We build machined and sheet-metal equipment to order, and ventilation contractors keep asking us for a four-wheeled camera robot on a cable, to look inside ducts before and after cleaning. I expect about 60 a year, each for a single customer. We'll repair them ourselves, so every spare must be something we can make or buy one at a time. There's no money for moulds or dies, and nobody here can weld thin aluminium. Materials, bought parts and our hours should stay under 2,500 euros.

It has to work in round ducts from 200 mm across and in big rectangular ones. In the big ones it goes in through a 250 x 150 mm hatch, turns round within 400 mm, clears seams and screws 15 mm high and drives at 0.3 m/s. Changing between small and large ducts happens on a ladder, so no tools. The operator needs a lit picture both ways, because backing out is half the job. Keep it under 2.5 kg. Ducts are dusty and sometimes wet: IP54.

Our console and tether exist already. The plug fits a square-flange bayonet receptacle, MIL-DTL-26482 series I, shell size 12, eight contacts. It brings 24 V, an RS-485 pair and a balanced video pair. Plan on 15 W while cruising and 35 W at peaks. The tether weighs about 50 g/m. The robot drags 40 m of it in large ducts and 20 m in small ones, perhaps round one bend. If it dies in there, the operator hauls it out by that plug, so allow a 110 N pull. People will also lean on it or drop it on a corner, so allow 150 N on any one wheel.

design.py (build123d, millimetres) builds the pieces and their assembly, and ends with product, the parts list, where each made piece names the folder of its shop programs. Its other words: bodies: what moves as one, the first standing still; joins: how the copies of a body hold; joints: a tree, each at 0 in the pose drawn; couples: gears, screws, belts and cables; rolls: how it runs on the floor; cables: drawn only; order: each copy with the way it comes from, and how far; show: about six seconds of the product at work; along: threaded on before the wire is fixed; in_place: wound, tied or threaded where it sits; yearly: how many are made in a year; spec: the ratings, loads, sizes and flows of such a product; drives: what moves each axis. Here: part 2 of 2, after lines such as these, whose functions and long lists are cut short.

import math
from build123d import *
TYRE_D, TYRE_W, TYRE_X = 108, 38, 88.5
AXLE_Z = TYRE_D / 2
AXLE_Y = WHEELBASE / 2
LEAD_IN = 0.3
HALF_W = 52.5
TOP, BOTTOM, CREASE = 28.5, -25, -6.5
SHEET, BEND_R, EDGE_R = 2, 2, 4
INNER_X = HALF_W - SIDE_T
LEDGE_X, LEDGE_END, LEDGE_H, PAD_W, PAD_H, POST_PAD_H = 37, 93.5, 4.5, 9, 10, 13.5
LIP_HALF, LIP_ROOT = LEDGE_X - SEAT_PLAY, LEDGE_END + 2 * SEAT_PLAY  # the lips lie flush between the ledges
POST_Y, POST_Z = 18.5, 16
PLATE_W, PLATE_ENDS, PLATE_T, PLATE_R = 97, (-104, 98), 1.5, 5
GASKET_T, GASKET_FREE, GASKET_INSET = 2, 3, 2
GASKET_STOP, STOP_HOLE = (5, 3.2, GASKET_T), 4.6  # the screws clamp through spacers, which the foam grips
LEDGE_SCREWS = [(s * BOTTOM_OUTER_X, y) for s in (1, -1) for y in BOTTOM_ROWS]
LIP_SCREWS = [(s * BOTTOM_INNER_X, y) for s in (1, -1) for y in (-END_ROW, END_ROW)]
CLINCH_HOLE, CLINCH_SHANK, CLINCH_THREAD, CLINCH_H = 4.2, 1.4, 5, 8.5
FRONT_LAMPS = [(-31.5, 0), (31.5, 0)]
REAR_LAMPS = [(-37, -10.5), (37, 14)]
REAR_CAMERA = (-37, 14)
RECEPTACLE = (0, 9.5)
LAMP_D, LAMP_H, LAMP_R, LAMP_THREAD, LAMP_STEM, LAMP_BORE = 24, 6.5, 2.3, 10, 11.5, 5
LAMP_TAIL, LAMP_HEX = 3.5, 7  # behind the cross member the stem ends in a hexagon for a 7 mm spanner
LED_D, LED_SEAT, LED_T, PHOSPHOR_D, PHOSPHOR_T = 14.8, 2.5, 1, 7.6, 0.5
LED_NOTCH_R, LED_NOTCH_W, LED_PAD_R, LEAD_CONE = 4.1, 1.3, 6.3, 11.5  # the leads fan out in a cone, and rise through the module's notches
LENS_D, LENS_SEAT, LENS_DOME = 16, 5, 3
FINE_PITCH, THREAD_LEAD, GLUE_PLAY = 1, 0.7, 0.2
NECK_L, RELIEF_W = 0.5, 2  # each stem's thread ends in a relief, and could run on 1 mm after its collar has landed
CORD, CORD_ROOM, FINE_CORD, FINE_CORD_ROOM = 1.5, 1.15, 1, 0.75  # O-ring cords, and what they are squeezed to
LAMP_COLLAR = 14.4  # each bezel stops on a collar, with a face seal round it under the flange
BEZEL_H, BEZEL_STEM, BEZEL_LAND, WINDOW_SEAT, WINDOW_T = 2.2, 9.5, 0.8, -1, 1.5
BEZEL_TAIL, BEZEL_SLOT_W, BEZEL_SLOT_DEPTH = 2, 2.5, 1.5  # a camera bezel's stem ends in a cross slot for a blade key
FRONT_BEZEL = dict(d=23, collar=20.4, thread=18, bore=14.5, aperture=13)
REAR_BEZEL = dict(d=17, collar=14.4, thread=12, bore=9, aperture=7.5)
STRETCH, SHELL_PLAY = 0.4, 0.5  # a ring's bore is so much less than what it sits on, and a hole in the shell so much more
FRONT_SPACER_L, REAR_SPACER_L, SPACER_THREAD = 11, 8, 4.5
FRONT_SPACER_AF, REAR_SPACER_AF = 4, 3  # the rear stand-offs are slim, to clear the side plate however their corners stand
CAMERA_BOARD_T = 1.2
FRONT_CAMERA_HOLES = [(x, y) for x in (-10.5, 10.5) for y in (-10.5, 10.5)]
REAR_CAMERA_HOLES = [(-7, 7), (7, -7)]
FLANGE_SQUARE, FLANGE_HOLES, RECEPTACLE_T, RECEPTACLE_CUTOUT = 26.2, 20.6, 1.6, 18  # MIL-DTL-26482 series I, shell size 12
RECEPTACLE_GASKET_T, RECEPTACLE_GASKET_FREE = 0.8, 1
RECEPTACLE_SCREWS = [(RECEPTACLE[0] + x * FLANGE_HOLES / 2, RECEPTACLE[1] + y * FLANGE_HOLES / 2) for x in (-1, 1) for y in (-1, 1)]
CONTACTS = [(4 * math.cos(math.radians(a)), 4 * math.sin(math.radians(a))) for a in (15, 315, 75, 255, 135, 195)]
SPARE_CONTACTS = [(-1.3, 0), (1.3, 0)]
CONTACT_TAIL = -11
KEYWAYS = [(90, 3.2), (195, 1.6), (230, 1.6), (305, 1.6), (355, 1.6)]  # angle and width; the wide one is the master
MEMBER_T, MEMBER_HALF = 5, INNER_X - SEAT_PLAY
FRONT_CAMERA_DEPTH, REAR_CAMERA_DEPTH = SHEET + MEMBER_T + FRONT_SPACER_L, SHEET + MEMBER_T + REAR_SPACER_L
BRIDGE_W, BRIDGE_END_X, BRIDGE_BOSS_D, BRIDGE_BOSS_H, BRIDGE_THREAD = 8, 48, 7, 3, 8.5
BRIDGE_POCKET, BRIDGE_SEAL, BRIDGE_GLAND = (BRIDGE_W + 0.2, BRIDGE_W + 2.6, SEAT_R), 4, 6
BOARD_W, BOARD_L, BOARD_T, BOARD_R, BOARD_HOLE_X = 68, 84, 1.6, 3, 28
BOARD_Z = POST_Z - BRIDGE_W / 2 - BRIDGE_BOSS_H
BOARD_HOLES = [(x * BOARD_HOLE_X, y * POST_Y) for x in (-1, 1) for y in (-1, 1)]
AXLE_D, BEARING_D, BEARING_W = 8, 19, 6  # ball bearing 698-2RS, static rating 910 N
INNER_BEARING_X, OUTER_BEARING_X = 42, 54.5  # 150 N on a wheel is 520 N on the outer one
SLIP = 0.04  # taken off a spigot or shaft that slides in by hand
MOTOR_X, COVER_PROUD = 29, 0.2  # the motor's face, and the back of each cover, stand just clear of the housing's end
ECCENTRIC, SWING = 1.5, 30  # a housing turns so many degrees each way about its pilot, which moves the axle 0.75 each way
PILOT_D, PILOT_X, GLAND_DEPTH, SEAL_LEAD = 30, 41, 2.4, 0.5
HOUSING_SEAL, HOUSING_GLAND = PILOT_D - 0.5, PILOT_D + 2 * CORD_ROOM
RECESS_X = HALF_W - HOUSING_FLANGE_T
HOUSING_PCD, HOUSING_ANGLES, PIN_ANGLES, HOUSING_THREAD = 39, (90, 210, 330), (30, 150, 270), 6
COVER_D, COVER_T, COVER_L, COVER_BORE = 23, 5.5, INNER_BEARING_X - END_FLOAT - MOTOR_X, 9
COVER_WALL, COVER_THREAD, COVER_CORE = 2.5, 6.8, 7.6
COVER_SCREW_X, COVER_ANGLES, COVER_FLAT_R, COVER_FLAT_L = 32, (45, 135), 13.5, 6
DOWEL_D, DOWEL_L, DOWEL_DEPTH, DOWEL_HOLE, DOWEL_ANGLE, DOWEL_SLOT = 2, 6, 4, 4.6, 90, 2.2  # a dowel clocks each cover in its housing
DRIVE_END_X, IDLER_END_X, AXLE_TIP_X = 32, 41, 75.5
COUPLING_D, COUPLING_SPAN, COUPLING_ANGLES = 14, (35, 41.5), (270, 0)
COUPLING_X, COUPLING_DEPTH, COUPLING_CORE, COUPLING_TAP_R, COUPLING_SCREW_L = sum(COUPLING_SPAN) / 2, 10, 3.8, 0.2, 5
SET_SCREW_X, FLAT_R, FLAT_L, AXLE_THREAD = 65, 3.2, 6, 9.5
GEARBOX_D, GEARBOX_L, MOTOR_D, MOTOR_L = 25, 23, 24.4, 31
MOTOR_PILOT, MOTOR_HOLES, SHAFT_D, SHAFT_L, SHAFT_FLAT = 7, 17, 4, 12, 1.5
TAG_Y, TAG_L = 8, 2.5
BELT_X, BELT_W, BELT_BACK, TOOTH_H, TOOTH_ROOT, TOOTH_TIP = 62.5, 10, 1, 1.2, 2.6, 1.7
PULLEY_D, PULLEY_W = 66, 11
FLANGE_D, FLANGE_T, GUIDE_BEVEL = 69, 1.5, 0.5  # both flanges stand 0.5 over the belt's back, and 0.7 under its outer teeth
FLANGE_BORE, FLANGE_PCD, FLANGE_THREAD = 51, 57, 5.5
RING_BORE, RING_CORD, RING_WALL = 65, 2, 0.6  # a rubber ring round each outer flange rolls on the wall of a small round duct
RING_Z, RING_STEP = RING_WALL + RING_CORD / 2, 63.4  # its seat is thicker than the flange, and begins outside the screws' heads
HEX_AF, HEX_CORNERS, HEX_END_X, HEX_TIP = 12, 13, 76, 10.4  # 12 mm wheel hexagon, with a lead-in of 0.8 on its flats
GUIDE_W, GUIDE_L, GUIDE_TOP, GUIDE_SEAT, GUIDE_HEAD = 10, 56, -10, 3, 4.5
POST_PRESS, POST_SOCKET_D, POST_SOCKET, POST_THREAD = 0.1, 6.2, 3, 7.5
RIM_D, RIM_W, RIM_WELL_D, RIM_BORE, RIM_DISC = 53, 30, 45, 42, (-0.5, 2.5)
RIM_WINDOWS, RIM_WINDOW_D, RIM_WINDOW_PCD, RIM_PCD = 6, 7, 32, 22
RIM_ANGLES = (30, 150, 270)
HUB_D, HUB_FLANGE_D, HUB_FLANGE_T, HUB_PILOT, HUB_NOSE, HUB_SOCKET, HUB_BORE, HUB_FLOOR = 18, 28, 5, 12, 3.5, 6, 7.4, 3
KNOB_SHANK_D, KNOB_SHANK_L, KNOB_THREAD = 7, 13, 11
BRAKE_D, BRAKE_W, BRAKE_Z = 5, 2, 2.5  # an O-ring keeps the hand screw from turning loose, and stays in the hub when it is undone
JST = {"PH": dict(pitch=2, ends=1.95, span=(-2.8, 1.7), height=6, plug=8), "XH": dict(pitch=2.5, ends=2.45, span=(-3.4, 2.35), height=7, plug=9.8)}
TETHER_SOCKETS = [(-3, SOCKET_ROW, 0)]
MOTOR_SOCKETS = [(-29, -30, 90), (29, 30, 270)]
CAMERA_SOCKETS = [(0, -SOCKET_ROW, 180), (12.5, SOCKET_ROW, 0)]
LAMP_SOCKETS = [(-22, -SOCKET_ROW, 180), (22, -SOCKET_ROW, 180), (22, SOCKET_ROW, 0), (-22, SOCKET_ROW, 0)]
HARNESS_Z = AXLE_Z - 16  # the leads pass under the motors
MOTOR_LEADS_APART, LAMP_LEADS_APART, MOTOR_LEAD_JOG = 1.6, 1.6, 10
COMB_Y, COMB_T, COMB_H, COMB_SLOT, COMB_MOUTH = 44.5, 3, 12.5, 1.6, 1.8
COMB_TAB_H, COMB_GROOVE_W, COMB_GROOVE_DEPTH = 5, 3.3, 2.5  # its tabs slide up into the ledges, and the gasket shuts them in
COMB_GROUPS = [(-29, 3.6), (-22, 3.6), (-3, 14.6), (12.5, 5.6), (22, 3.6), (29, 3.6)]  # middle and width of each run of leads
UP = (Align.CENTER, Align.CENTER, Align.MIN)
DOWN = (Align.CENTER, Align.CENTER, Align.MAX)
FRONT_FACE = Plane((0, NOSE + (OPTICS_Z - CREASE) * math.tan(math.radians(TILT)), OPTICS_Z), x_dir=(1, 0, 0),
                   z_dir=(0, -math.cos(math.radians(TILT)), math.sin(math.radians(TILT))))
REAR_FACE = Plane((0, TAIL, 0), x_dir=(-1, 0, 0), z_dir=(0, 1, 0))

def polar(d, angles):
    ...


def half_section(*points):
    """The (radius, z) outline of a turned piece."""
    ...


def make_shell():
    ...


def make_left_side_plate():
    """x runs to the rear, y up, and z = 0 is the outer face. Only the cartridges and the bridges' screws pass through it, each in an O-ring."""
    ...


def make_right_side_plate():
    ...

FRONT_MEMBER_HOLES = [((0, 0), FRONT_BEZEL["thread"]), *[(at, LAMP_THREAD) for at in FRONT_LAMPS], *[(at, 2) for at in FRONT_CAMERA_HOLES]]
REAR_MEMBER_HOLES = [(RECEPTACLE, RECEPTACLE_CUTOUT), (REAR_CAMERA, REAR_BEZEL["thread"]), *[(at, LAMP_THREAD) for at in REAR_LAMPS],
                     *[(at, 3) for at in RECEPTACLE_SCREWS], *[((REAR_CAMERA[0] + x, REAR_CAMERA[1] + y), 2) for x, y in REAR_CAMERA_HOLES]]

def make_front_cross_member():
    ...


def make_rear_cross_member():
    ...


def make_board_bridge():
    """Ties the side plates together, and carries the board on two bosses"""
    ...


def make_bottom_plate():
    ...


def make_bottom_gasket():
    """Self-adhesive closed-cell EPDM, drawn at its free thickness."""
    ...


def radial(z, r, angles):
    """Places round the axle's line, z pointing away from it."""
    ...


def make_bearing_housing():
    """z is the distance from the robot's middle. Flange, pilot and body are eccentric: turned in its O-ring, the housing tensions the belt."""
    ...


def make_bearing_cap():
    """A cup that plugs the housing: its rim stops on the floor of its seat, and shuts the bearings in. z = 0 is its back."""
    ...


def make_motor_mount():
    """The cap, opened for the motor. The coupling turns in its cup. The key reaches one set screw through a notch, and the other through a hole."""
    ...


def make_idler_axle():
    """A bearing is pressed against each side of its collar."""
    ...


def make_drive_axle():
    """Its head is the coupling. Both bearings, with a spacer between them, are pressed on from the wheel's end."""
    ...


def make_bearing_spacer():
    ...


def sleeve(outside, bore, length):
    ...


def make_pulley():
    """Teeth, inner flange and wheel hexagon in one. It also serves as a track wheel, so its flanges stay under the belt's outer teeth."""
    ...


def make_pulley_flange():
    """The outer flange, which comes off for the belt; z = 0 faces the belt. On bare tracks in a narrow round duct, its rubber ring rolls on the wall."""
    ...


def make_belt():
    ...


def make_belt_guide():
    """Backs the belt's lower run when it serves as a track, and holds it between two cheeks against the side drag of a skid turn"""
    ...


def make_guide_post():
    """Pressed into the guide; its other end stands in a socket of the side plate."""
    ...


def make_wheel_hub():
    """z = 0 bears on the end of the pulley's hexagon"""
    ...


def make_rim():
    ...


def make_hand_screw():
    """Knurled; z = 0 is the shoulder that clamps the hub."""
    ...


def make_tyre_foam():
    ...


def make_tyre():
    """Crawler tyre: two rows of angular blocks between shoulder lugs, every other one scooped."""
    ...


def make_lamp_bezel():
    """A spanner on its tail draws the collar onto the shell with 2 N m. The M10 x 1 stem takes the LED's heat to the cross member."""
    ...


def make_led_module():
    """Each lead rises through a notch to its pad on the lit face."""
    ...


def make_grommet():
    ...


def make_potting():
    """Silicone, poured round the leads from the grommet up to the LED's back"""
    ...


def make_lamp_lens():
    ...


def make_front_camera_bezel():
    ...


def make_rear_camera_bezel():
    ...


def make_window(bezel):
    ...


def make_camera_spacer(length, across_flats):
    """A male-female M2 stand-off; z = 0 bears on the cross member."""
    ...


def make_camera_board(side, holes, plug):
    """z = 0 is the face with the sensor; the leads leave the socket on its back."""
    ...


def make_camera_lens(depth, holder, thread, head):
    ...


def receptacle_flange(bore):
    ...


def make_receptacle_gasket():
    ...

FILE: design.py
def make_receptacle_shell():
    with BuildPart() as shell:
        extrude(Plane.XY.offset(RECEPTACLE_GASKET_T) * receptacle_flange(16), amount=RECEPTACLE_T)
        revolve(half_section((7.5, -7.3), (8.7, -7.3), (8.7, 1), (10.3, 1), (10.3, 3.2), (9.5, 3.8), (9.5, 13.4), (9.1, 13.8), (8.1, 13.8), (8.1, 6), (7.5, 6)), Axis.Z)
        with Locations((0, 0, 9.5)):
            with PolarLocations(9.6, 3, 90):
                Cylinder(1, 2.6, rotation=(0, 90, 0))  # bayonet pins
    return shell.part


def make_receptacle_insert():
    with BuildPart() as insert:
        revolve(half_section((0, -7.3), (7.5, -7.3), (7.5, 6), (8.1, 6), (8.1, 13.5), (7.2, 13.5), (7.2, 10), (0, 10)), Axis.Z)
        with Locations(*CONTACTS, *SPARE_CONTACTS):
            Hole(0.8)
        for angle, width in KEYWAYS:
            with Locations(Pos(0, 0, 10) * Rot(0, 0, angle)):
                Box(RECEPTACLE_CUTOUT, width, 4, align=(Align.MIN, Align.CENTER, Align.MIN), mode=Mode.SUBTRACT)
    return insert.part


def make_contact():
    with BuildPart() as pin:
        revolve(half_section((0, CONTACT_TAIL), (0.8, CONTACT_TAIL), (0.8, 10), (0.6, 10), (0.6, 12.7), (0.3, 13), (0, 13)), Axis.Z)
    return pin.part


# ---------------------------------------------------------------- electrics
def make_control_board():
    with BuildPart() as board:
        with BuildSketch():
            RectangleRounded(BOARD_W, BOARD_L, BOARD_R)
            with Locations(*BOARD_HOLES):
                Circle(3.2 / 2, mode=Mode.SUBTRACT)
        extrude(amount=BOARD_T)
    return board.part


def make_cable_comb():
    """Holds each run of leads in a slot, which they enter one by one from below; y = 0 is flush with the hull's underside."""
    height = HARNESS_Z - (AXLE_Z + BOTTOM)
    with BuildPart() as comb:
        with BuildSketch():
            Rectangle(2 * (LEDGE_X + COMB_GROOVE_DEPTH - LEAD_IN), COMB_TAB_H, align=UP[1:])
            Rectangle(2 * LIP_HALF, COMB_H, align=UP[1:])
            for x, width in COMB_GROUPS:
                with Locations((x, height)):
                    SlotOverall(width, COMB_SLOT, mode=Mode.SUBTRACT)
                    Rectangle(COMB_MOUTH, height, align=DOWN[1:], mode=Mode.SUBTRACT)
        extrude(amount=COMB_T)
    return comb.part


def make_plug(series, ways):
    """A JST housing: a rib keys it, and a detent at each end holds it. The origin is the middle of the socket's pins."""
    size = JST[series]
    length, (y0, y1) = (ways - 1) * size["pitch"] + 2 * size["ends"] - 1.4, size["span"]
    with BuildPart() as plug:
        with Locations((0, (y0 + y1) / 2, 1.5)):
            Box(length, y1 - y0 - 1.4, size["plug"] - 1.5, align=UP)
        with Locations((0, y1 - 0.7, 1.5)):
            Box(1.2, 1.4, size["plug"] - 1.5, align=UP)
        with Locations((0, (y0 + y1) / 2, 2.5)):
            Box(length + 0.6, 1.2, 1, align=UP)
    return plug.part


def make_socket(series, ways):
    size = JST[series]
    y0, y1 = size["span"]
    with BuildPart() as socket:
        with Locations((0, (y0 + y1) / 2)):
            Box((ways - 1) * size["pitch"] + 2 * size["ends"], y1 - y0, size["height"], align=UP)
        add(make_plug(series, ways), mode=Mode.SUBTRACT)
    return socket.part


def make_gearmotor():
    """Gearbox case, motor can, end cap and two solder tags; z = 0 is the mounting face."""
    end = -GEARBOX_L - MOTOR_L
    with BuildPart() as motor:
        revolve(half_section(
            (SHAFT_D / 2, COVER_WALL), ((MOTOR_PILOT - SLIP) / 2, COVER_WALL), ((MOTOR_PILOT - SLIP) / 2, 0), (GEARBOX_D / 2 - 0.4, 0), (GEARBOX_D / 2, -0.4),
            (GEARBOX_D / 2, -GEARBOX_L), (MOTOR_D / 2 - 1, -GEARBOX_L), (MOTOR_D / 2, -GEARBOX_L - 1), (MOTOR_D / 2, end + 2.5), (MOTOR_D / 2 - 0.4, end + 2.5),
            (MOTOR_D / 2 - 0.4, end), (3.2, end), (3.2, end - 1.5), (0, end - 1.5), (0, -10), (SHAFT_D / 2, -10)), Axis.Z)
        with Locations((-MOTOR_HOLES / 2, 0), (MOTOR_HOLES / 2, 0)):
            Hole(3 / 2, 5)
        with Locations((-TAG_Y, 0, end), (TAG_Y, 0, end)):
            Box(0.5, 2, TAG_L, align=DOWN)
    return motor.part


def make_gearmotor_shaft():
    with BuildPart() as shaft:
        with Locations((0, 0, SHAFT_L)):
            Cylinder((SHAFT_D - SLIP) / 2, SHAFT_L + 9.9, align=DOWN)
        chamfer(shaft.edges().sort_by(Axis.Z)[-1], LEAD_IN)
        with Locations((0, SLIP / 2 - SHAFT_FLAT, SHAFT_L)):
            Box(SHAFT_D, SHAFT_D, 8, align=(Align.CENTER, Align.MAX, Align.MAX), mode=Mode.SUBTRACT)
    return shaft.part


# ---------------------------------------------------------------- standard parts
def socket_screw(d, length, head, key, depth):
    """head: (radius, z) from the shank up to the top's rim."""
    with BuildPart() as screw:
        revolve(half_section((0, -length), (0.38 * d, -length), (d / 2, 0.12 * d - length), *head, (0, head[-1][1])), Axis.Z)
        with BuildSketch(Plane.XY.offset(head[-1][1])):
            RegularPolygon(key / 2, 6, major_radius=False)
        extrude(amount=-depth, mode=Mode.SUBTRACT)
    return screw.part


def make_cap_screw(d, length):
    r, key = {2: (1.9, 1.5), 3: (2.75, 2.5)}[d]
    return socket_screw(d, length, [(d / 2, 0), (r, 0), (r, 0.9 * d), (r - 0.08 * d, d)], key, 0.55 * d)


def make_button_screw(length):
    return socket_screw(3, length, [(1.5, 0), (2.85, 0), (2.85, 0.25), (2.6, 0.66), (2, 1.25), (1.3, 1.65)], 2, 1)


def make_sealing_screw(length):
    """A pan head with a groove for its O-ring underneath."""
    return socket_screw(3, length, [(1.5, 0.6), (2.5, 0.6), (2.5, 0), (2.85, 0), (2.85, 1.1), (2.3, 1.8), (1.3, 2.2)], 2, 1.2)


def make_set_screw(d, length):
    return socket_screw(d, length, [(d / 2, 0)], d / 2, 0.39 * length)


def make_dowel():
    with BuildPart() as dowel:
        Cylinder(DOWEL_D / 2, DOWEL_L, align=UP)
        chamfer(dowel.edges().filter_by(GeomType.CIRCLE), 0.2)
    return dowel.part


def make_clinch_nut():
    """Blind, so that its screw opens no way into the hull."""
    with BuildPart() as nut:
        revolve(half_section((1.5, -CLINCH_SHANK), (CLINCH_HOLE / 2, -CLINCH_SHANK), (CLINCH_HOLE / 2, 0), (3.15, 0), (3.15, 1), (2, 1),
                             (2, CLINCH_H), (0, CLINCH_H), (0, CLINCH_THREAD), (1.5, CLINCH_THREAD)), Axis.Z)
    return nut.part


def make_inner_ring():
    with BuildPart() as ring:
        add(sleeve(11.5, AXLE_D, BEARING_W))
        chamfer(ring.edges().filter_by(GeomType.CIRCLE).sort_by(SortBy.RADIUS)[:2], LEAD_IN)
    return ring.part


def make_outer_ring():
    with BuildPart() as ring:
        add(sleeve(BEARING_D, 12, BEARING_W))
        chamfer(ring.edges().filter_by(GeomType.CIRCLE).sort_by(SortBy.RADIUS)[-2:], LEAD_IN)
    return ring.part


def make_o_ring(bore, cord=CORD):
    with BuildPart() as ring:
        Torus((bore + cord) / 2, cord / 2)
    return ring.part


# ---------------------------------------------------------------- places
def side_frame(side, y=0):
    """On the axle line at y: z runs outward from the robot's middle, and y is up."""
    return Plane((0, y, AXLE_Z), x_dir=(0, side, 0), z_dir=(side, 0, 0)).location


def out(x, at=(0, 0)):
    return Pos(*at, x)


HULL, FLIP = Pos(0, 0, AXLE_Z), Rot(0, 180, 0)
FRONT, REAR = HULL * FRONT_FACE.location, HULL * REAR_FACE.location
SIDES = [side_frame(1), side_frame(-1)]
# Name, side and y of each axle; the first two have the motors
AXLE_LIST = [("left front", 1, -AXLE_Y), ("right rear", -1, AXLE_Y), ("left rear", 1, AXLE_Y), ("right front", -1, -AXLE_Y)]
AXLES = [side_frame(side, y) for _, side, y in AXLE_LIST]
DRIVES, IDLERS = AXLES[:2], AXLES[2:]
LAMPS = [FRONT * Pos(*at) for at in FRONT_LAMPS] + [REAR * Pos(*at) for at in REAR_LAMPS]
REAR_EYE, TETHER = REAR * Pos(*REAR_CAMERA), REAR * Pos(*RECEPTACLE)
LAMP_TURNS = [Rot(0, 0, a) for a in (0, 0, 90, 0)]  # the lower rear lamp's leads lie one above the other
FRONT_POSTS = [FRONT * Pos(*at, -SHEET - MEMBER_T) * FLIP for at in FRONT_CAMERA_HOLES]
REAR_POSTS = [REAR_EYE * Pos(*at, -SHEET - MEMBER_T) * FLIP for at in REAR_CAMERA_HOLES]
FRONT_CAMERA_PLUG, REAR_CAMERA_PLUG = ((0, -6), (7, 4)), ((4, 2), (4, 7))  # place and size on the camera's board
# One set screw of a coupling bears on the shaft's flat, and one on its round
COUPLING_SCREWS = [radial(COUPLING_X, tip - SLIP / 2 + COUPLING_SCREW_L, [a])[0] for tip, a in zip((SHAFT_FLAT, SHAFT_D / 2), COUPLING_ANGLES)]
FLANGES = [axis * out(BELT_X + PULLEY_W / 2) for axis in AXLES]
BOARD = HULL * Pos(0, 0, BOARD_Z) * Rot(180, 0, 0)  # hangs with its parts toward the bottom plate


def on_board(sockets):
    return [BOARD * Pos(x, -y, BOARD_T) * Rot(0, 0, turn) for x, y, turn in sockets]


if __name__ == "__main__":
    housing, cap, mount = make_bearing_housing(), make_bearing_cap(), make_motor_mount()
    drive_axle, idler_axle, inner_ring, outer_ring = make_drive_axle(), make_idler_axle(), make_inner_ring(), make_outer_ring()
    motor, motor_shaft, spacer, dowel, set_4x5 = make_gearmotor(), make_gearmotor_shaft(), make_bearing_spacer(), make_dowel(), make_set_screw(4, COUPLING_SCREW_L)
    pulley, flange, belt, guide, post = make_pulley(), make_pulley_flange(), make_belt(), make_belt_guide(), make_guide_post()
    hub, rim, tyre, foam, hand_screw = make_wheel_hub(), make_rim(), make_tyre(), make_tyre_foam(), make_hand_screw()
    lamp, led, lens, grommet, potting = make_lamp_bezel(), make_led_module(), make_lamp_lens(), make_grommet(), make_potting()
    bridge, contact, clinch_nut, stop, comb = make_board_bridge(), make_contact(), make_clinch_nut(), sleeve(*GASKET_STOP), make_cable_comb()
    front_spacer, rear_spacer = make_camera_spacer(FRONT_SPACER_L, FRONT_SPACER_AF), make_camera_spacer(REAR_SPACER_L, REAR_SPACER_AF)
    housing_ring, lamp_ring, brake_ring = make_o_ring(HOUSING_SEAL), make_o_ring(LAMP_COLLAR - STRETCH, FINE_CORD), make_o_ring(BRAKE_D)
    bridge_ring, screw_ring, flange_ring = make_o_ring(BRIDGE_SEAL, FINE_CORD), make_o_ring(3, 0.8), make_o_ring(RING_BORE, RING_CORD)
    cap_2x5, cap_3x8, cap_3x12, cap_3x20 = (make_cap_screw(*size) for size in ((2, 5), (3, 8), (3, 12), (3, 20)))
    button_6, button_8, sealing_10, set_4x6 = make_button_screw(6), make_button_screw(8), make_sealing_screw(10), make_set_screw(4, 6)
    xh6, xh2, ph3, ph2 = ((make_socket(*kind), make_plug(*kind)) for kind in (("XH", 6), ("XH", 2), ("PH", 3), ("PH", 2)))
    pilots, plate_z = [axis * Pos(0, ECCENTRIC) for axis in AXLES], BOTTOM - GASKET_T - PLATE_T
    camera_holes = [place * out(length) for posts, length in ((FRONT_POSTS, FRONT_SPACER_L), (REAR_POSTS, REAR_SPACER_L)) for place in posts]
    receptacle_holes = [REAR * out(RECEPTACLE_GASKET_T + RECEPTACLE_T, at) for at in RECEPTACLE_SCREWS]
    bearings = [axis * out(x) for axis in AXLES for x in (OUTER_BEARING_X, INNER_BEARING_X)]

    assembly = Compound(children=[
        HULL * make_shell(),  # Shell-1
        SIDES[0] * out(HALF_W) * make_left_side_plate(),  # Left side plate-1
        SIDES[1] * out(HALF_W) * make_right_side_plate(),  # Right side plate-1
        FRONT * out(-SHEET) * make_front_cross_member(),  # Front cross member-1
        REAR * out(-SHEET) * make_rear_cross_member(),  # Rear cross member-1
        *[HULL * Pos(0, y, POST_Z) * FLIP * bridge for y in (-POST_Y, POST_Y)],  # Board bridge
        *[side * out(BRIDGE_END_X + FINE_CORD_ROOM / 2, (y, POST_Z)) * bridge_ring for side in SIDES for y in (-POST_Y, POST_Y)],  # Bridge seal
        *[side * out(HALF_W, (y, POST_Z)) * cap_3x12 for side in SIDES for y in (-POST_Y, POST_Y)],  # Bridge screw
        *[HULL * out(BOTTOM + SHEET, at) * clinch_nut for at in LIP_SCREWS],  # Clinch nut
        HULL * out(BOTTOM - (GASKET_T + GASKET_FREE) / 2) * make_bottom_gasket(),  # Bottom gasket-1
        *[HULL * out(BOTTOM - GASKET_T, at) * stop for at in LEDGE_SCREWS + LIP_SCREWS],  # Gasket stop
        HULL * out(plate_z) * make_bottom_plate(),  # Bottom plate-1
        *[HULL * out(plate_z, at) * FLIP * button_8 for at in LEDGE_SCREWS + LIP_SCREWS],  # Bottom screw

        *[axis * housing for axis in AXLES],  # Bearing housing
        *[place * out(RECESS_X - GLAND_DEPTH / 2) * housing_ring for place in pilots],  # Housing seal
        *[place * out(HALF_W, at) * button_8 for place in pilots for at in polar(HOUSING_PCD, HOUSING_ANGLES)],  # Housing screw
        *[place * outer_ring for place in bearings],  # Bearing outer ring
        *[place * inner_ring for place in bearings],  # Bearing inner ring
        *[axis * drive_axle for axis in DRIVES],  # Drive axle
        *[axis * idler_axle for axis in IDLERS],  # Idler axle
        *[axis * out(INNER_BEARING_X + BEARING_W) * spacer for axis in DRIVES],  # Bearing spacer
        *[axis * out(MOTOR_X) * mount for axis in DRIVES],  # Motor mount
        *[axis * out(MOTOR_X) * cap for axis in IDLERS],  # Bearing cap
        *[axis * place * dowel for axis in AXLES for place in radial(COVER_SCREW_X, (COVER_D - SLIP) / 2 - DOWEL_DEPTH, [DOWEL_ANGLE])],  # Cover dowel
        *[axis * place * button_8 for axis in AXLES for place in radial(COVER_SCREW_X, COVER_FLAT_R, COVER_ANGLES)],  # Cover screw
        *[axis * out(MOTOR_X) * motor for axis in DRIVES],  # Gearmotor
        *[axis * out(MOTOR_X) * motor_shaft for axis in DRIVES],  # Gearmotor shaft
        *[axis * out(MOTOR_X + COVER_WALL, (s * MOTOR_HOLES / 2, 0)) * button_6 for axis in DRIVES for s in (-1, 1)],  # Motor screw
        *[axis * place * set_4x5 for axis in DRIVES for place in COUPLING_SCREWS],  # Coupling set screw

        *[axis * out(BELT_X) * pulley for axis in AXLES],  # Pulley
        *[axis * out(SET_SCREW_X, (0, -FLAT_R - 6)) * Rot(90, 0, 0) * set_4x6 for axis in AXLES],  # Pulley set screw
        *[place * flange for place in FLANGES],  # Pulley flange
        *[place * out(RING_Z) * flange_ring for place in FLANGES],  # Flange ring
        *[place * out(FLANGE_T, at) * button_6 for place in FLANGES for at in polar(FLANGE_PCD, HOUSING_ANGLES)],  # Flange screw
        *[side * out(BELT_X) * belt for side in SIDES],  # Belt
        *[side * out(HALF_W - POST_SOCKET, (y, -POST_Z)) * post for side in SIDES for y in (-POST_Y, POST_Y)],  # Guide post
        *[side * out(BELT_X - GUIDE_W / 2) * guide for side in SIDES],  # Belt guide
        *[side * out(BELT_X + GUIDE_W / 2 - GUIDE_HEAD, (y, -POST_Z)) * cap_3x20 for side in SIDES for y in (-POST_Y, POST_Y)],  # Guide screw

        *[axis * out(HEX_END_X) * hub for axis in AXLES],  # Wheel hub
        *[axis * out(TYRE_X) * rim for axis in AXLES],  # Rim
        *[axis * out(TYRE_X + RIM_DISC[1], at) * button_8 for axis in AXLES for at in polar(RIM_PCD, RIM_ANGLES)],  # Rim screw
        *[axis * out(TYRE_X) * tyre for axis in AXLES],  # Tyre
        *[axis * out(TYRE_X) * foam for axis in AXLES],  # Tyre foam
        *[axis * out(HEX_END_X + HUB_FLOOR) * hand_screw for axis in AXLES],  # Hand screw
        *[axis * out(HEX_END_X + HUB_FLOOR + BRAKE_Z) * brake_ring for axis in AXLES],  # Hand screw ring

        *[place * lamp for place in LAMPS],  # Lamp bezel
        *[place * turn * out(LED_SEAT) * led for place, turn in zip(LAMPS, LAMP_TURNS)],  # LED module
        *[place * out(LENS_SEAT) * lens for place in LAMPS],  # Lamp lens
        *[place * out(FINE_CORD_ROOM / 2) * lamp_ring for place in LAMPS],  # Lamp seal
        *[place * out(-LAMP_STEM) * grommet for place in LAMPS],  # Lamp grommet
        *[place * potting for place in LAMPS],  # Lamp potting
        FRONT * make_front_camera_bezel(),  # Front camera bezel-1
        FRONT * out(WINDOW_SEAT) * make_window(FRONT_BEZEL),  # Front window-1
        FRONT * out(FINE_CORD_ROOM / 2) * make_o_ring(FRONT_BEZEL["collar"] - STRETCH, FINE_CORD),  # Front bezel seal-1
        FRONT * out(-FRONT_CAMERA_DEPTH) * make_camera_board(26, FRONT_CAMERA_HOLES, FRONT_CAMERA_PLUG),  # Front camera-1
        FRONT * out(-FRONT_CAMERA_DEPTH) * make_camera_lens(FRONT_CAMERA_DEPTH, 15, 12, 14),  # Front camera lens-1
        REAR_EYE * make_rear_camera_bezel(),  # Rear camera bezel-1
        REAR_EYE * out(WINDOW_SEAT) * make_window(REAR_BEZEL),  # Rear window-1
        REAR_EYE * out(FINE_CORD_ROOM / 2) * make_o_ring(REAR_BEZEL["collar"] - STRETCH, FINE_CORD),  # Rear bezel seal-1
        REAR_EYE * out(-REAR_CAMERA_DEPTH) * make_camera_board(18, REAR_CAMERA_HOLES, REAR_CAMERA_PLUG),  # Rear camera-1
        REAR_EYE * out(-REAR_CAMERA_DEPTH) * make_camera_lens(REAR_CAMERA_DEPTH, 10, 7, 8.5),  # Rear camera lens-1
        *[place * front_spacer for place in FRONT_POSTS],  # Camera spacer
        *[place * rear_spacer for place in REAR_POSTS],  # Rear camera spacer
        *[place * out(CAMERA_BOARD_T) * cap_2x5 for place in camera_holes],  # Camera screw

        TETHER * out((RECEPTACLE_GASKET_T - RECEPTACLE_GASKET_FREE) / 2) * make_receptacle_gasket(),  # Receptacle gasket-1
        TETHER * make_receptacle_shell(),  # Receptacle shell-1
        TETHER * make_receptacle_insert(),  # Receptacle insert-1
        *[TETHER * Pos(*at) * contact for at in CONTACTS + SPARE_CONTACTS],  # Receptacle contact
        *[place * sealing_10 for place in receptacle_holes],  # Receptacle screw
        *[place * out(0.3) * screw_ring for place in receptacle_holes],  # Receptacle screw seal
        BOARD * make_control_board(),  # Control board-1
        *[BOARD * out(BOARD_T, at) * cap_3x8 for at in BOARD_HOLES],  # Board screw
        *[HULL * Pos(0, y + COMB_T / 2, BOTTOM) * Rot(90, 0, 0) * comb for y in (-COMB_Y, COMB_Y)],  # Cable comb
        *[place * xh6[0] for place in on_board(TETHER_SOCKETS)],  # Tether socket
        *[place * xh6[1] for place in on_board(TETHER_SOCKETS)],  # Tether plug
        *[place * xh2[0] for place in on_board(MOTOR_SOCKETS)],  # Motor socket
        *[place * xh2[1] for place in on_board(MOTOR_SOCKETS)],  # Motor plug
        *[place * ph3[0] for place in on_board(CAMERA_SOCKETS)],  # Camera socket
        *[place * ph3[1] for place in on_board(CAMERA_SOCKETS)],  # Camera plug
        *[place * ph2[0] for place in on_board(LAMP_SOCKETS)],  # Lamp socket
        *[place * ph2[1] for place in on_board(LAMP_SOCKETS)],  # Lamp plug
    ])


# ---------------------------------------------------------------- harnesses
def point(place, *at):
    return (place * Pos(*at)).position


def lead(d, colour, *corners):
    """A wire along straight runs, with a bend of 3.5 diameters at each corner."""
    corners = [Vector(c) for c in corners]
    ways = [(b - a).normalized() for a, b in zip(corners, corners[1:])]
    through = [(corners[0], ways[0])]
    for corner, before, after in zip(corners[1:], ways, ways[1:]):
        reach = 3.5 * d * math.tan(math.radians(before.get_angle(after)) / 2)
        through += [(corner - before * reach, before), (corner + after * reach, after)]
    through.append((corners[-1], ways[-1]))
    return {"d": d, "finish": f"{colour} plastic", "through": [["hull", [round(v, 2) for v in at], [round(v, 3) for v in way]] for at, way in through]}


def plug_tails(series, ways, socket):
    """Where each wire leaves its plug, from pin 1 on."""
    size = JST[series]
    return [point(on_board([socket])[0], (k - (ways - 1) / 2) * size["pitch"], 0, size["plug"]) for k in range(ways)]


def harnesses():
    wires, low = [], HARNESS_Z
    for axis, socket in zip(DRIVES, MOTOR_SOCKETS):
        tags = [point(axis, s * TAG_Y, -1, MOTOR_X - GEARBOX_L - MOTOR_L - TAG_L / 2) for s in (-1, 1)]
        tails = plug_tails("XH", 2, socket)
        for tail, colour in zip(tails, ("red", "black")):
            outer = abs(tail.Y) == min(abs(t.Y) for t in tails)
            tag, x = tags[not outer], tail.X + math.copysign(MOTOR_LEADS_APART / 2, tail.X if outer else -tail.X)
            jog = tag.Y - math.copysign(MOTOR_LEAD_JOG, tag.Y)  # the lead leaves the idler's housing before it rises
            wires.append(lead(1.4, colour, tail, (x, tail.Y, low), (x, jog, low), (tag.X, tag.Y, low), tag))
    for k, (place, turn, socket) in enumerate(zip(LAMPS, LAMP_TURNS, LAMP_SOCKETS)):
        lamp, pad_z = place * turn, LED_SEAT + LED_T + 0.3
        for tail, colour in zip(plug_tails("PH", 2, socket), ("red", "black")):
            s = (tail.X - socket[0]) * (1 if k < 2 else -1)
            apart = s * LAMP_LEADS_APART / 2
            if k == 2:  # the lower rear lamp's leads turn aside behind the idler's housing
                behind = point(lamp, apart, 0, -LAMP_STEM - 4)
                way = [(tail.X, 76, low), (tail.X, behind.Y, behind.Z), behind]
            else:
                way = [(tail.X, -82 if k < 2 else 82, low), point(lamp, apart, 0, -LAMP_STEM - (8 if k < 2 else 5.5))]
            fan = [point(lamp, apart, 0, pad_z - LED_PAD_R + abs(apart)), point(lamp, s * LED_PAD_R, 0, pad_z)]
            wires.append(lead(1, colour, tail, (tail.X, tail.Y, low), *way, *fan))
    for tail, colour in zip(plug_tails("PH", 3, CAMERA_SOCKETS[0]), ("red", "black", "yellow")):
        (x, y), (_, length) = FRONT_CAMERA_PLUG
        end, below = (point(FRONT, x + tail.X, v, -FRONT_CAMERA_DEPTH - CAMERA_BOARD_T - 1.5) for v in (y - length / 2, y - 16))
        wires.append(lead(1, colour, tail, (tail.X, tail.Y, low), (tail.X, below.Y, low), end))
    for k, (tail, colour) in enumerate(zip(plug_tails("PH", 3, CAMERA_SOCKETS[1]), ("red", "black", "yellow"))):
        (x, y), (width, _) = REAR_CAMERA_PLUG
        end = point(REAR_EYE, x + width / 2, y + 2 - 2 * k, -REAR_CAMERA_DEPTH - CAMERA_BOARD_T - 1.5)
        wires.append(lead(1, colour, tail, (tail.X, tail.Y, low), (tail.X, end.Y, low), (tail.X, end.Y, end.Z), end))
    for tail, at, colour in zip(plug_tails("XH", 6, TETHER_SOCKETS[0]), CONTACTS, ("red", "black", "blue", "white", "yellow", "green")):
        cup = point(TETHER, *at, CONTACT_TAIL)
        y = cup.Y - (9 if at[1] > 0 else 6)
        wires.append(lead(1.4, colour, tail, (tail.X, tail.Y, low), (tail.X, y, low), (cup.X, y, cup.Z), cup))
    return wires


# ---------------------------------------------------------------- product
def made(folder, material, finish, **more):
    return {"folder": folder, "material": material, "finish": finish, **more}


def bought(name, finish="stainless steel", **more):
    return {"bought": name, "finish": finish, **more}


def thread(male, d, pitch, at, z0, z1):
    return {"male": male, "d": d, "pitch": pitch, "from": [*at, z0], "to": [*at, z1]}


def member_threads(holes):
    return [thread(False, d, FINE_PITCH, at, 0, -MEMBER_T) for at, d in holes if d >= LAMP_THREAD and at != RECEPTACLE]


def stem_thread(d, length, tail):
    return [thread(True, d, FINE_PITCH, (0, 0), -NECK_L - RELIEF_W, tail - length)]


def stand_off(length, across_flats):
    threads = [thread(True, 2, 0.4, (0, 0), 0, -SPACER_THREAD), thread(False, 2, 0.4, (0, 0), length, length - SPACER_THREAD)]
    return bought(f"hexagon stand-off M2 x {length}, {across_flats} across flats, male-female", "brass", material="brass",
                  grams=round(0.007 * across_flats ** 2 * length, 1), threads=threads)


def share(name, k, each=1):
    """The copies of a piece that belong to the k-th axle, side or lamp, counted from 1."""
    return [f"{name}-{(k - 1) * each + n + 1}" for n in range(each)]


def every(name, count):
    return share(name, 1, count)

def axle_name(k):
    return f"Drive axle-{k}" if k <= 2 else f"Idler axle-{k - 2}"


def wheel_body(k):
    counts = {"Bearing inner ring": 2, "Pulley": 1, "Pulley set screw": 1, "Pulley flange": 1, "Flange ring": 1, "Flange screw": 3,
              "Wheel hub": 1, "Rim": 1, "Rim screw": 3, "Tyre": 1, "Tyre foam": 1, "Hand screw": 1, "Hand screw ring": 1}
    if k <= 2:
        counts |= {"Gearmotor shaft": 1, "Coupling set screw": 2, "Bearing spacer": 1}
    return [axle_name(k), *[copy for name, each in counts.items() for copy in share(name, k, each)]]


def put(copies, way=None, travel=None):
    step = {"put": [copies] if isinstance(copies, str) else copies}
    return step if way is None else step | {"from": [round(v, 4) for v in way], "travel": travel}


def axle_steps(k):
    """What is built on the bench for one axle: the cartridge, whole with its motor and pulley, the outer flange with its ring, and the wheel."""
    side = AXLE_LIST[k - 1][1]
    outward, inward = (side, 0, 0), (-side, 0, 0)
    rings = list(zip(share("Bearing outer ring", k, 2), share("Bearing inner ring", k, 2)))
    inner = [put(list(rings[1]), outward, 40), put(f"Bearing spacer-{k}", outward, 35)] if k <= 2 else [put(list(rings[1]), inward, 15)]
    cover = [put(f"Motor mount-{k}" if k <= 2 else f"Bearing cap-{k - 2}"), put(f"Cover dowel-{k}", (0, 0, 1), 10)]
    screws = [put(screw, (0, side * u, v), 12) for screw, (u, v) in zip(share("Cover screw", k, 2), polar(2, COVER_ANGLES))]
    if k <= 2:
        cover += [put([f"Gearmotor-{k}", f"Gearmotor shaft-{k}"], inward, 15), put(share("Motor screw", k, 2), outward, 20)]
        # The set screws go in last, on thread-locker, so that the gearbox takes no end load
        screws += [put(screw, (0, side * u, v), 15) for screw, (u, v) in zip(share("Coupling set screw", k, 2), polar(2, COUPLING_ANGLES))]
    return [
        {"group": f"axle {k}", "steps": [put(axle_name(k)), *inner, put(list(rings[0]), outward, 25)]},
        {"group": f"cover {k}", "steps": cover},
        {"group": f"cartridge {k}", "steps": [
            put(f"Bearing housing-{k}"), put(f"Housing seal-{k}", inward, 25), put(f"@axle {k}", inward, 50), put(f"@cover {k}", inward, 20), *screws,
            put(f"Pulley-{k}", outward, 25), put(f"Pulley set screw-{k}", (0, 0, -1), 35)]},
        {"group": f"flange {k}", "steps": [put(f"Pulley flange-{k}"), put(f"Flange ring-{k}", outward, 15)]},
        {"group": f"hand screw {k}", "steps": [put(f"Hand screw-{k}"), put(f"Hand screw ring-{k}", inward, 20)]},
        {"group": f"wheel {k}", "steps": [put(f"Rim-{k}"), put([f"Tyre-{k}", f"Tyre foam-{k}"], outward, 40), put(f"Wheel hub-{k}", inward, 30),
                                          put(share("Rim screw", k, 3), outward, 25)]}]


def belt_steps(n, side):
    """The n-th side's guide and belt, which go on together, the lower run between the cheeks. The idler is turned until the belt is taut, and only then screwed fast."""
    outward, ks = (side, 0, 0), (n, n + 2)
    return [
        {"group": f"guide {n}", "steps": [put(f"Belt guide-{n}"), put(share("Guide post", n, 2), (-side, 0, 0), 10)]},
        put([f"@guide {n}", f"Belt-{n}"], outward, 25), put(share("Guide screw", n, 2), outward, 35),
        put(share("Housing screw", n + 2, 3), outward, 35),
        put([f"@flange {k}" for k in ks], outward, 15), put([screw for k in ks for screw in share("Flange screw", k, 3)], outward, 15)]


AHEAD, BEHIND, BELOW = tuple(FRONT_FACE.z_dir), (0, 1, 0), (0, 0, -1)
INTO_NOSE, INTO_TAIL = tuple(-FRONT_FACE.z_dir), (0, -1, 0)
PLUGGED = {"Tether": 1, "Motor": 2, "Camera": 2, "Lamp": 4}
ALU, STAINLESS = "aluminium 6061-T6", "stainless steel 303"
HULL_PAINT, BLACK, MATT = "#3a3b3d paint", "#1b1b1d paint", "#2c2d30 paint"
GEARMOTOR = "DC gear motor 25 mm, 130:1, 12 V 7 W, 60 rpm"
TYRE = "crawler tyre 1.9 inch, 108 x 38, with foam insert"
TETHER_RECEPTACLE = "square-flange bayonet receptacle, shell size 12, 8 contacts, 24 V 7.5 A"
FRONT_CAMERA_UNIT, REAR_CAMERA_UNIT = "board camera PAL with M12 lens, 12 V 1 W", "board camera with M7 lens, 12 V 0.6 W"
SEALING_SCREW = "self-sealing pan head screw M3 x 10, with its O-ring"
AXLE_END_THREAD = [thread(False, 4, 0.7, (0, 0), AXLE_TIP_X, AXLE_TIP_X - AXLE_THREAD)]

product = {
    "name": "Duct inspection robot",
    "yearly": 60,
    "pieces": {
        "Shell": made("shell", "aluminium 5052-H32", HULL_PAINT),
        "Left side plate": made("left_side_plate", ALU, HULL_PAINT),
        "Right side plate": made("right_side_plate", ALU, HULL_PAINT),
        "Front cross member": made("front_cross_member", ALU, "aluminium", threads=member_threads(FRONT_MEMBER_HOLES)),
        "Rear cross member": made("rear_cross_member", ALU, "aluminium", threads=member_threads(REAR_MEMBER_HOLES)),
        "Board bridge": made("board_bridge", ALU, "aluminium"),
        "Bottom plate": made("bottom_plate", "aluminium 5052-H32", BLACK),
        "Bottom gasket": made("bottom_gasket", "foam", "black rubber"),
        "Bearing housing": made("bearing_housing", ALU, "aluminium"),
        "Bearing cap": made("bearing_cap", ALU, "aluminium"),
        "Motor mount": made("motor_mount", ALU, "aluminium"),
        "Drive axle": made("drive_axle", STAINLESS, "stainless steel", threads=AXLE_END_THREAD),
        "Idler axle": made("idler_axle", STAINLESS, "stainless steel", threads=AXLE_END_THREAD),
        "Bearing spacer": made("bearing_spacer", STAINLESS, "stainless steel"),
        "Pulley": made("pulley", ALU, "aluminium"),
        "Pulley flange": made("pulley_flange", ALU, "polished aluminium"),
        "Belt guide": made("belt_guide", "acetal (POM)", "black plastic"),
        "Guide post": made("guide_post", STAINLESS, "stainless steel"),
        "Wheel hub": made("wheel_hub", ALU, "aluminium"),
        "Rim": made("rim", ALU, BLACK),
        "Hand screw": made("hand_screw", STAINLESS, "stainless steel", threads=[thread(True, 4, 0.7, (0, 0), -2, -KNOB_THREAD)]),
        "Lamp bezel": made("lamp_bezel", ALU, BLACK, threads=stem_thread(LAMP_THREAD, LAMP_STEM, LAMP_TAIL)),
        "Front camera bezel": made("front_camera_bezel", ALU, MATT, threads=stem_thread(FRONT_BEZEL["thread"], BEZEL_STEM, BEZEL_TAIL)),
        "Rear camera bezel": made("rear_camera_bezel", ALU, MATT, threads=stem_thread(REAR_BEZEL["thread"], BEZEL_STEM, BEZEL_TAIL)),
        "Receptacle gasket": made("receptacle_gasket", "rubber EPDM", "black rubber"),
        "Cable comb": made("cable_comb", "ABS", "black plastic"),
        "Control board": made("control_board", "FR4", "green plastic"),

        "Gearmotor": bought(GEARMOTOR, "zinc steel", material="steel", grams=93,
                            threads=[thread(False, 3, 0.5, (s * MOTOR_HOLES / 2, 0), 0, -5) for s in (-1, 1)]),
        "Gearmotor shaft": bought(GEARMOTOR, "steel", material="steel", grams=2),
        "Belt": bought("timing belt 10 DT5-480, polyurethane with steel cords", "#b3ad98 plastic", material="TPU", grams=15),
        "Tyre": bought(TYRE, "#1e1e20 rubber", material="rubber NR", grams=62),
        "Tyre foam": bought(TYRE, "#e8e4c0 plastic", material="foam", grams=5),
        "Bearing outer ring": bought("BEARING 698"),  # 698-2RS, whose rubber lips seal the axle
        "Bearing inner ring": bought("BEARING 698"),
        "LED module": bought("white COB LED module 12 V 1 W", "#f7f3a6 plastic", material="aluminium", grams=1),
        "Lamp lens": bought("domed lens 16 mm", "clear", material="acrylic", grams=1),
        "Front window": bought("glass disc 14.3 x 1.5", "clear", material="glass", grams=0.6),
        "Rear window": bought("glass disc 8.8 x 1.5", "clear", material="glass", grams=0.2),
        "Front camera": bought(FRONT_CAMERA_UNIT, "green plastic", grams=4),
        "Front camera lens": bought(FRONT_CAMERA_UNIT, "#26272b plastic", grams=6),
        "Rear camera": bought(REAR_CAMERA_UNIT, "green plastic", grams=2),
        "Rear camera lens": bought(REAR_CAMERA_UNIT, "#26272b plastic", grams=2),
        "Receptacle shell": bought(TETHER_RECEPTACLE, "nickel", material="aluminium", grams=9),
        "Receptacle insert": bought(TETHER_RECEPTACLE, "black plastic", grams=4),
        "Receptacle contact": bought(TETHER_RECEPTACLE, "brass", material="brass", grams=0.4),
        "Tether socket": bought("JST XH socket, 6 way", "white plastic", grams=0.6),
        "Tether plug": bought("JST XH plug, 6 way", "white plastic", grams=0.6),
        "Motor socket": bought("JST XH socket, 2 way", "white plastic", grams=0.3),
        "Motor plug": bought("JST XH plug, 2 way", "white plastic", grams=0.3),
        "Camera socket": bought("JST PH socket, 3 way", "white plastic", grams=0.2),
        "Camera plug": bought("JST PH plug, 3 way", "white plastic", grams=0.2),
        "Lamp socket": bought("JST PH socket, 2 way", "white plastic", grams=0.2),
        "Lamp plug": bought("JST PH plug, 2 way", "white plastic", grams=0.2),
        "Lamp grommet": bought("silicone sleeve grommet 3 x 5 x 5", "black rubber", material="silicone", grams=0.1),
        "Lamp potting": bought("silicone potting compound", "white rubber", material="silicone", grams=0.3),
        "Housing seal": bought("ORING 29.5x1.5", "black rubber"),
        "Bridge seal": bought("ORING 4x1", "black rubber"),
        "Lamp seal": bought("ORING 14x1", "black rubber"),
        "Front bezel seal": bought("ORING 20x1", "black rubber"),
        "Rear bezel seal": bought("ORING 14x1", "black rubber"),
        "Hand screw ring": bought("ORING 5x1.5", "black rubber"),
        "Flange ring": bought("EPDM O-ring 63 x 2", "black rubber", material="rubber EPDM", grams=0.8),  # drawn as stretched onto its seat
        "Gasket stop": bought("round spacer 3.2 x 5 x 2", "aluminium", material="aluminium", grams=0.06),
        "Camera spacer": stand_off(FRONT_SPACER_L, FRONT_SPACER_AF),
        "Rear camera spacer": stand_off(REAR_SPACER_L, REAR_SPACER_AF),
        "Clinch nut": bought("blind self-clinching nut M3", material="stainless steel", grams=0.7,
                             threads=[thread(False, 3, 0.5, (0, 0), -CLINCH_SHANK, CLINCH_THREAD)]),
        "Receptacle screw": bought(SEALING_SCREW, material="stainless steel", grams=0.8, threads=[thread(True, 3, 0.5, (0, 0), 0, -10)]),
        "Receptacle screw seal": bought(SEALING_SCREW, "black rubber", material="silicone", grams=0.01),
        "Flange screw": bought("ISO7380 M3x6"),
        "Bridge screw": bought("ISO4762 M3x12"),
        "Board screw": bought("ISO4762 M3x8"),
        "Motor screw": bought("ISO7380 M3x6"),
        "Guide screw": bought("ISO4762 M3x20"),
        "Camera screw": bought("ISO4762 M2x5"),
        "Housing screw": bought("ISO7380 M3x8"),
        "Cover screw": bought("ISO7380 M3x8"),
        "Rim screw": bought("ISO7380 M3x8"),
        "Bottom screw": bought("ISO7380 M3x8"),
        "Pulley set screw": bought("ISO4026 M4x6"),
        "Coupling set screw": bought("ISO4026 M4x5", "blackened steel"),  # class 45H
        "Cover dowel": bought("ISO2338 2x6"),
    },
    "bodies": {"hull": ["Shell-1"], **{f"{name} wheel": wheel_body(k) for k, (name, _, _) in enumerate(AXLE_LIST, 1)}},
    "joins": [
        *[[nut, "Shell-1", "press"] for nut in every("Clinch nut", 4)],
        *[[ring, axle_name(k), "press"] for k in range(1, 5) for ring in share("Bearing inner ring", k, 2)],
        *[[f"Cover dowel-{k}", cover, "press"] for k, cover in enumerate(every("Motor mount", 2) + every("Bearing cap", 2), 1)],
        *[[f"Tyre-{k}", f"Rim-{k}", "glue"] for k in range(1, 5)],
        *[[f"Flange ring-{k}", f"Pulley flange-{k}", "glue"] for k in range(1, 5)],
        *[[f"{part}-{k}", f"Lamp bezel-{k}", "glue"] for k in range(1, 5) for part in ("LED module", "Lamp lens", "Lamp grommet", "Lamp potting")],
        ["Bottom gasket-1", "Bottom plate-1", "glue"],
        *[[stop, "Bottom gasket-1", "press"] for stop in every("Gasket stop", 12)],
        *[[post, f"Belt guide-{n}", "press"] for n in (1, 2) for post in share("Guide post", n, 2)],
        # One unbroken bead of MS polymer a side: round the seat, across the ledge's ends and along the edges of both lips, where it is dressed flush
        *[[f"{side} side plate-1", "Shell-1", "glue"] for side in ("Left", "Right")],
        *[[f"{end} window-1", f"{end} camera bezel-1", "glue"] for end in ("Front", "Rear")],
        # Medium-strength thread-locker on the stems of all six bezels
        *[[bezel, f"{end} cross member-1", "glue"] for n, end in enumerate(("Front", "Rear"), 1) for bezel in (*share("Lamp bezel", n, 2), f"{end} camera bezel-1")],
        *[[socket, "Control board-1", "solder"] for name, n in PLUGGED.items() for socket in every(f"{name} socket", n)],
        # These plugs are keyed, and hold by a friction detent that a firm pull undoes
        *[[f"{name} plug-{k + 1}", f"{name} socket-{k + 1}", "snap"] for name, n in PLUGGED.items() for k in range(n)],
    ],
    "joints": [{"name": name, "type": "hinge", "on": "hull", "moves": f"{name} wheel", "at": [side * INNER_X, y, AXLE_Z], "axis": [1, 0, 0]}
               for name, side, y in AXLE_LIST],
    "couples": [{"follows": AXLE_LIST[k + 1][0], "drive": AXLE_LIST[k - 1][0], "between": [f"Pulley-{k + 2}", f"Pulley-{k}"], "belt": f"Belt-{k}"} for k in (1, 2)],
    # The bridges' limit of 0.8 A sets the peak; the gearmotor alone would stall at 1.5 N m
    "drives": [{"joint": AXLE_LIST[k - 1][0], "by": [f"Gearmotor-{k}", f"Gearmotor shaft-{k}"], "rated": 0.5, "peak": 0.7, "speed": 360, "brake": False} for k in (1, 2)],
    "rolls": {"along": [0, -1, 0], "wheels": [[name, f"Tyre-{k}"] for k, (name, _, _) in enumerate(AXLE_LIST, 1)]},
    # Supply rails
    #   24 V  from the console by the tether (two receptacle contacts, 7.5 A), through fuse F1 1.5 A, diode D1 and clamp D2: 0.6 A running, 1.2 A at most
    #   12 V  from converter U1, 5 A, with clamp D4: motors 0.3 A each running, 0.6 A rated and 0.8 A at their limit, lamps 0.33 A, cameras 0.13 A
    #    5 V  from regulator U2, 0.1 A: controller U3, RS-485 transceiver U4, video switch U7 and line driver U10, current amplifiers U8 and U9
    # Loads and inputs
    #   left front motor    H-bridge U5, shunt R13 to U8    socket J2, JST XH 3 A, 2 wires AWG 24
    #   right rear motor    H-bridge U6, shunt R14 to U9    socket J3, JST XH 3 A, 2 wires AWG 24
    #   front, rear camera  PTC F2 0.35 A, filter L2, U7    sockets J4 and J5, JST PH 2 A, 3 wires AWG 28 each: 12 V, ground, video
    #   front lamps         PTC F3 0.35 A, dimmer Q1        sockets J6 and J7, JST PH 2 A, 2 wires AWG 28 each, through the bezel's stem
    #   rear lamps          PTC F4 0.35 A, dimmer Q2        sockets J8 and J9, likewise
    #   tether              F1, U4 and U10                  socket J1, JST XH 3 A, 6 wires AWG 24: 24 V, ground, an RS-485 pair and a balanced video pair
    # The controller cuts a motor that stays at its limit for 2 s. Hauled back unpowered, the motors feed the 12 V rail until zener D5 makes the bridges brake them at 14 V.
    # The robot has no brake, encoder or stop button: the bridges short the motors at rest, and the console's switch cuts the 24 V.
    "cables": harnesses(),
    # In service the hull stays whole. A belt comes off with two wheels and their outer flanges; board, plugs and combs with the bottom plate.
    # A cartridge is drawn out sideways, with its pulley and its motor, after three screws that a key reaches through the pulley's windows.
    # On the bench the motor comes off after the cover's two screws and the coupling's two. If it has seized with these out of reach,
    # it is drawn out with the axle, and a ball-end key undoes its own screws through the mount's notches, which lets the mount turn.
    # With the cartridges of one end out, that camera's screws lie open.
    "order": [
        *[step for k in range(1, 5) for step in axle_steps(k)],
        {"group": "left side", "steps": [put("Left side plate-1"), put(share("Bridge seal", 1, 2), (-1, 0, 0), 15), put(every("Board bridge", 2), (-1, 0, 0), 15),
                                         put(share("Bridge screw", 1, 2), (1, 0, 0), 15)]},
        {"group": "right side", "steps": [put("Right side plate-1"), put(share("Bridge seal", 2, 2), (1, 0, 0), 15)]},
        *[{"group": f"lamp {k}", "steps": [put(f"Lamp bezel-{k}"), put(f"Lamp grommet-{k}", back, 15), put(f"Lamp potting-{k}") | {"in_place": "poured"},
                                           put(f"LED module-{k}", way, 10), put(f"Lamp lens-{k}", way, 10), put(f"Lamp seal-{k}", back, 15)]}
          for k, way, back in ((1, AHEAD, INTO_NOSE), (2, AHEAD, INTO_NOSE), (3, BEHIND, INTO_TAIL), (4, BEHIND, INTO_TAIL))],
        *[{"group": f"{end} bezel", "steps": [put(f"{end} camera bezel-1"), put(f"{end} window-1", back, 10), put(f"{end} bezel seal-1", back, 10)]}
          for end, back in (("Front", INTO_NOSE), ("Rear", INTO_TAIL))],
        *[{"group": f"{end} member", "steps": [put(f"{end} cross member-1"), put(spacers, back, 15)]}
          for end, back, spacers in (("Front", INTO_NOSE, every("Camera spacer", 4)), ("Rear", INTO_TAIL, every("Rear camera spacer", 2)))],
        {"group": "board", "steps": [put("Control board-1"), put([socket for name, n in PLUGGED.items() for socket in every(f"{name} socket", n)], BELOW, 10)]},
        {"group": "bottom cover", "steps": [put("Bottom plate-1"), put("Bottom gasket-1", (0, 0, 1), 10), put(every("Gasket stop", 12), (0, 0, 1), 10)]},
        put("Shell-1"),
        put(every("Clinch nut", 4), (0, 0, 1), 10),
        # A cross member floats on its pilots: every screw, lamp and bezel that goes into it is started before any is tightened
        {"put": ["@Front member"], "path": [[round(3 * v, 3) for v in INTO_NOSE], [100, 0, 0]]},
        put(["@lamp 1"], AHEAD, 15), put(["@lamp 2"], AHEAD, 15), put("@Front bezel", AHEAD, 15),
        put(["Front camera-1", "Front camera lens-1"], INTO_NOSE, 20), put(every("Camera screw", 4), INTO_NOSE, 20),
        {"put": ["@Rear member"], "path": [[3 * v for v in INTO_TAIL], [100, 0, 0]]},
        put("Receptacle gasket-1", BEHIND, 15),
        put(["Receptacle shell-1", "Receptacle insert-1", *every("Receptacle contact", 8)], BEHIND, 25),
        put(every("Receptacle screw", 4) + every("Receptacle screw seal", 4), BEHIND, 25),
        put(["@lamp 3"], BEHIND, 15), put(["@lamp 4"], BEHIND, 15), put("@Rear bezel", BEHIND, 15),
        put(["Rear camera-1", "Rear camera lens-1"], INTO_TAIL, 20), put(share("Camera screw", 3, 2), INTO_TAIL, 20),
        put("@left side", (1, 0, 0), 100), put("@right side", (-1, 0, 0), 20), put(share("Bridge screw", 2, 2), (-1, 0, 0), 15),
        *[put(f"@cartridge {k}", (side, 0, 0), 85) for k, (_, side, _) in enumerate(AXLE_LIST, 1)],
        put(share("Housing screw", 1, 3), (1, 0, 0), 35), put(share("Housing screw", 2, 3), (-1, 0, 0), 35),
        put("@board", BELOW, 40), put(every("Board screw", 4), BELOW, 45), put(every("Cable comb", 2), BELOW, 15),
        put([plug for name, n in PLUGGED.items() for plug in every(f"{name} plug", n)], BELOW, 35),
        put("@bottom cover", BELOW, 10), put(every("Bottom screw", 12), BELOW, 15),
        *belt_steps(1, 1), *belt_steps(2, -1),
        *[step for k, (_, side, _) in enumerate(AXLE_LIST, 1) for step in (put(f"@wheel {k}", (side, 0, 0), 15), put(f"@hand screw {k}", (side, 0, 0), 45))],
    ],
    "show": [{"light": True, "seconds": 0.5}, {"move": {"roll": 340}, "seconds": 2.5}, {"move": {"roll": -100}, "seconds": 2}, {"move": {"roll": 0}, "seconds": 1}],
    "spec": {"size": [None, 234, 108], "grams": 2200, "volts": 24, "watts": 15, "ip": 54,
             "loads": [{"on": "Receptacle shell-1", "newtons": 110, "way": [0, 1, 0]}, {"on": "Rim-1", "newtons": 150, "way": [0, 0, 1]},
                       {"joint": "left front", "newton_metres": 1.5}]},
}
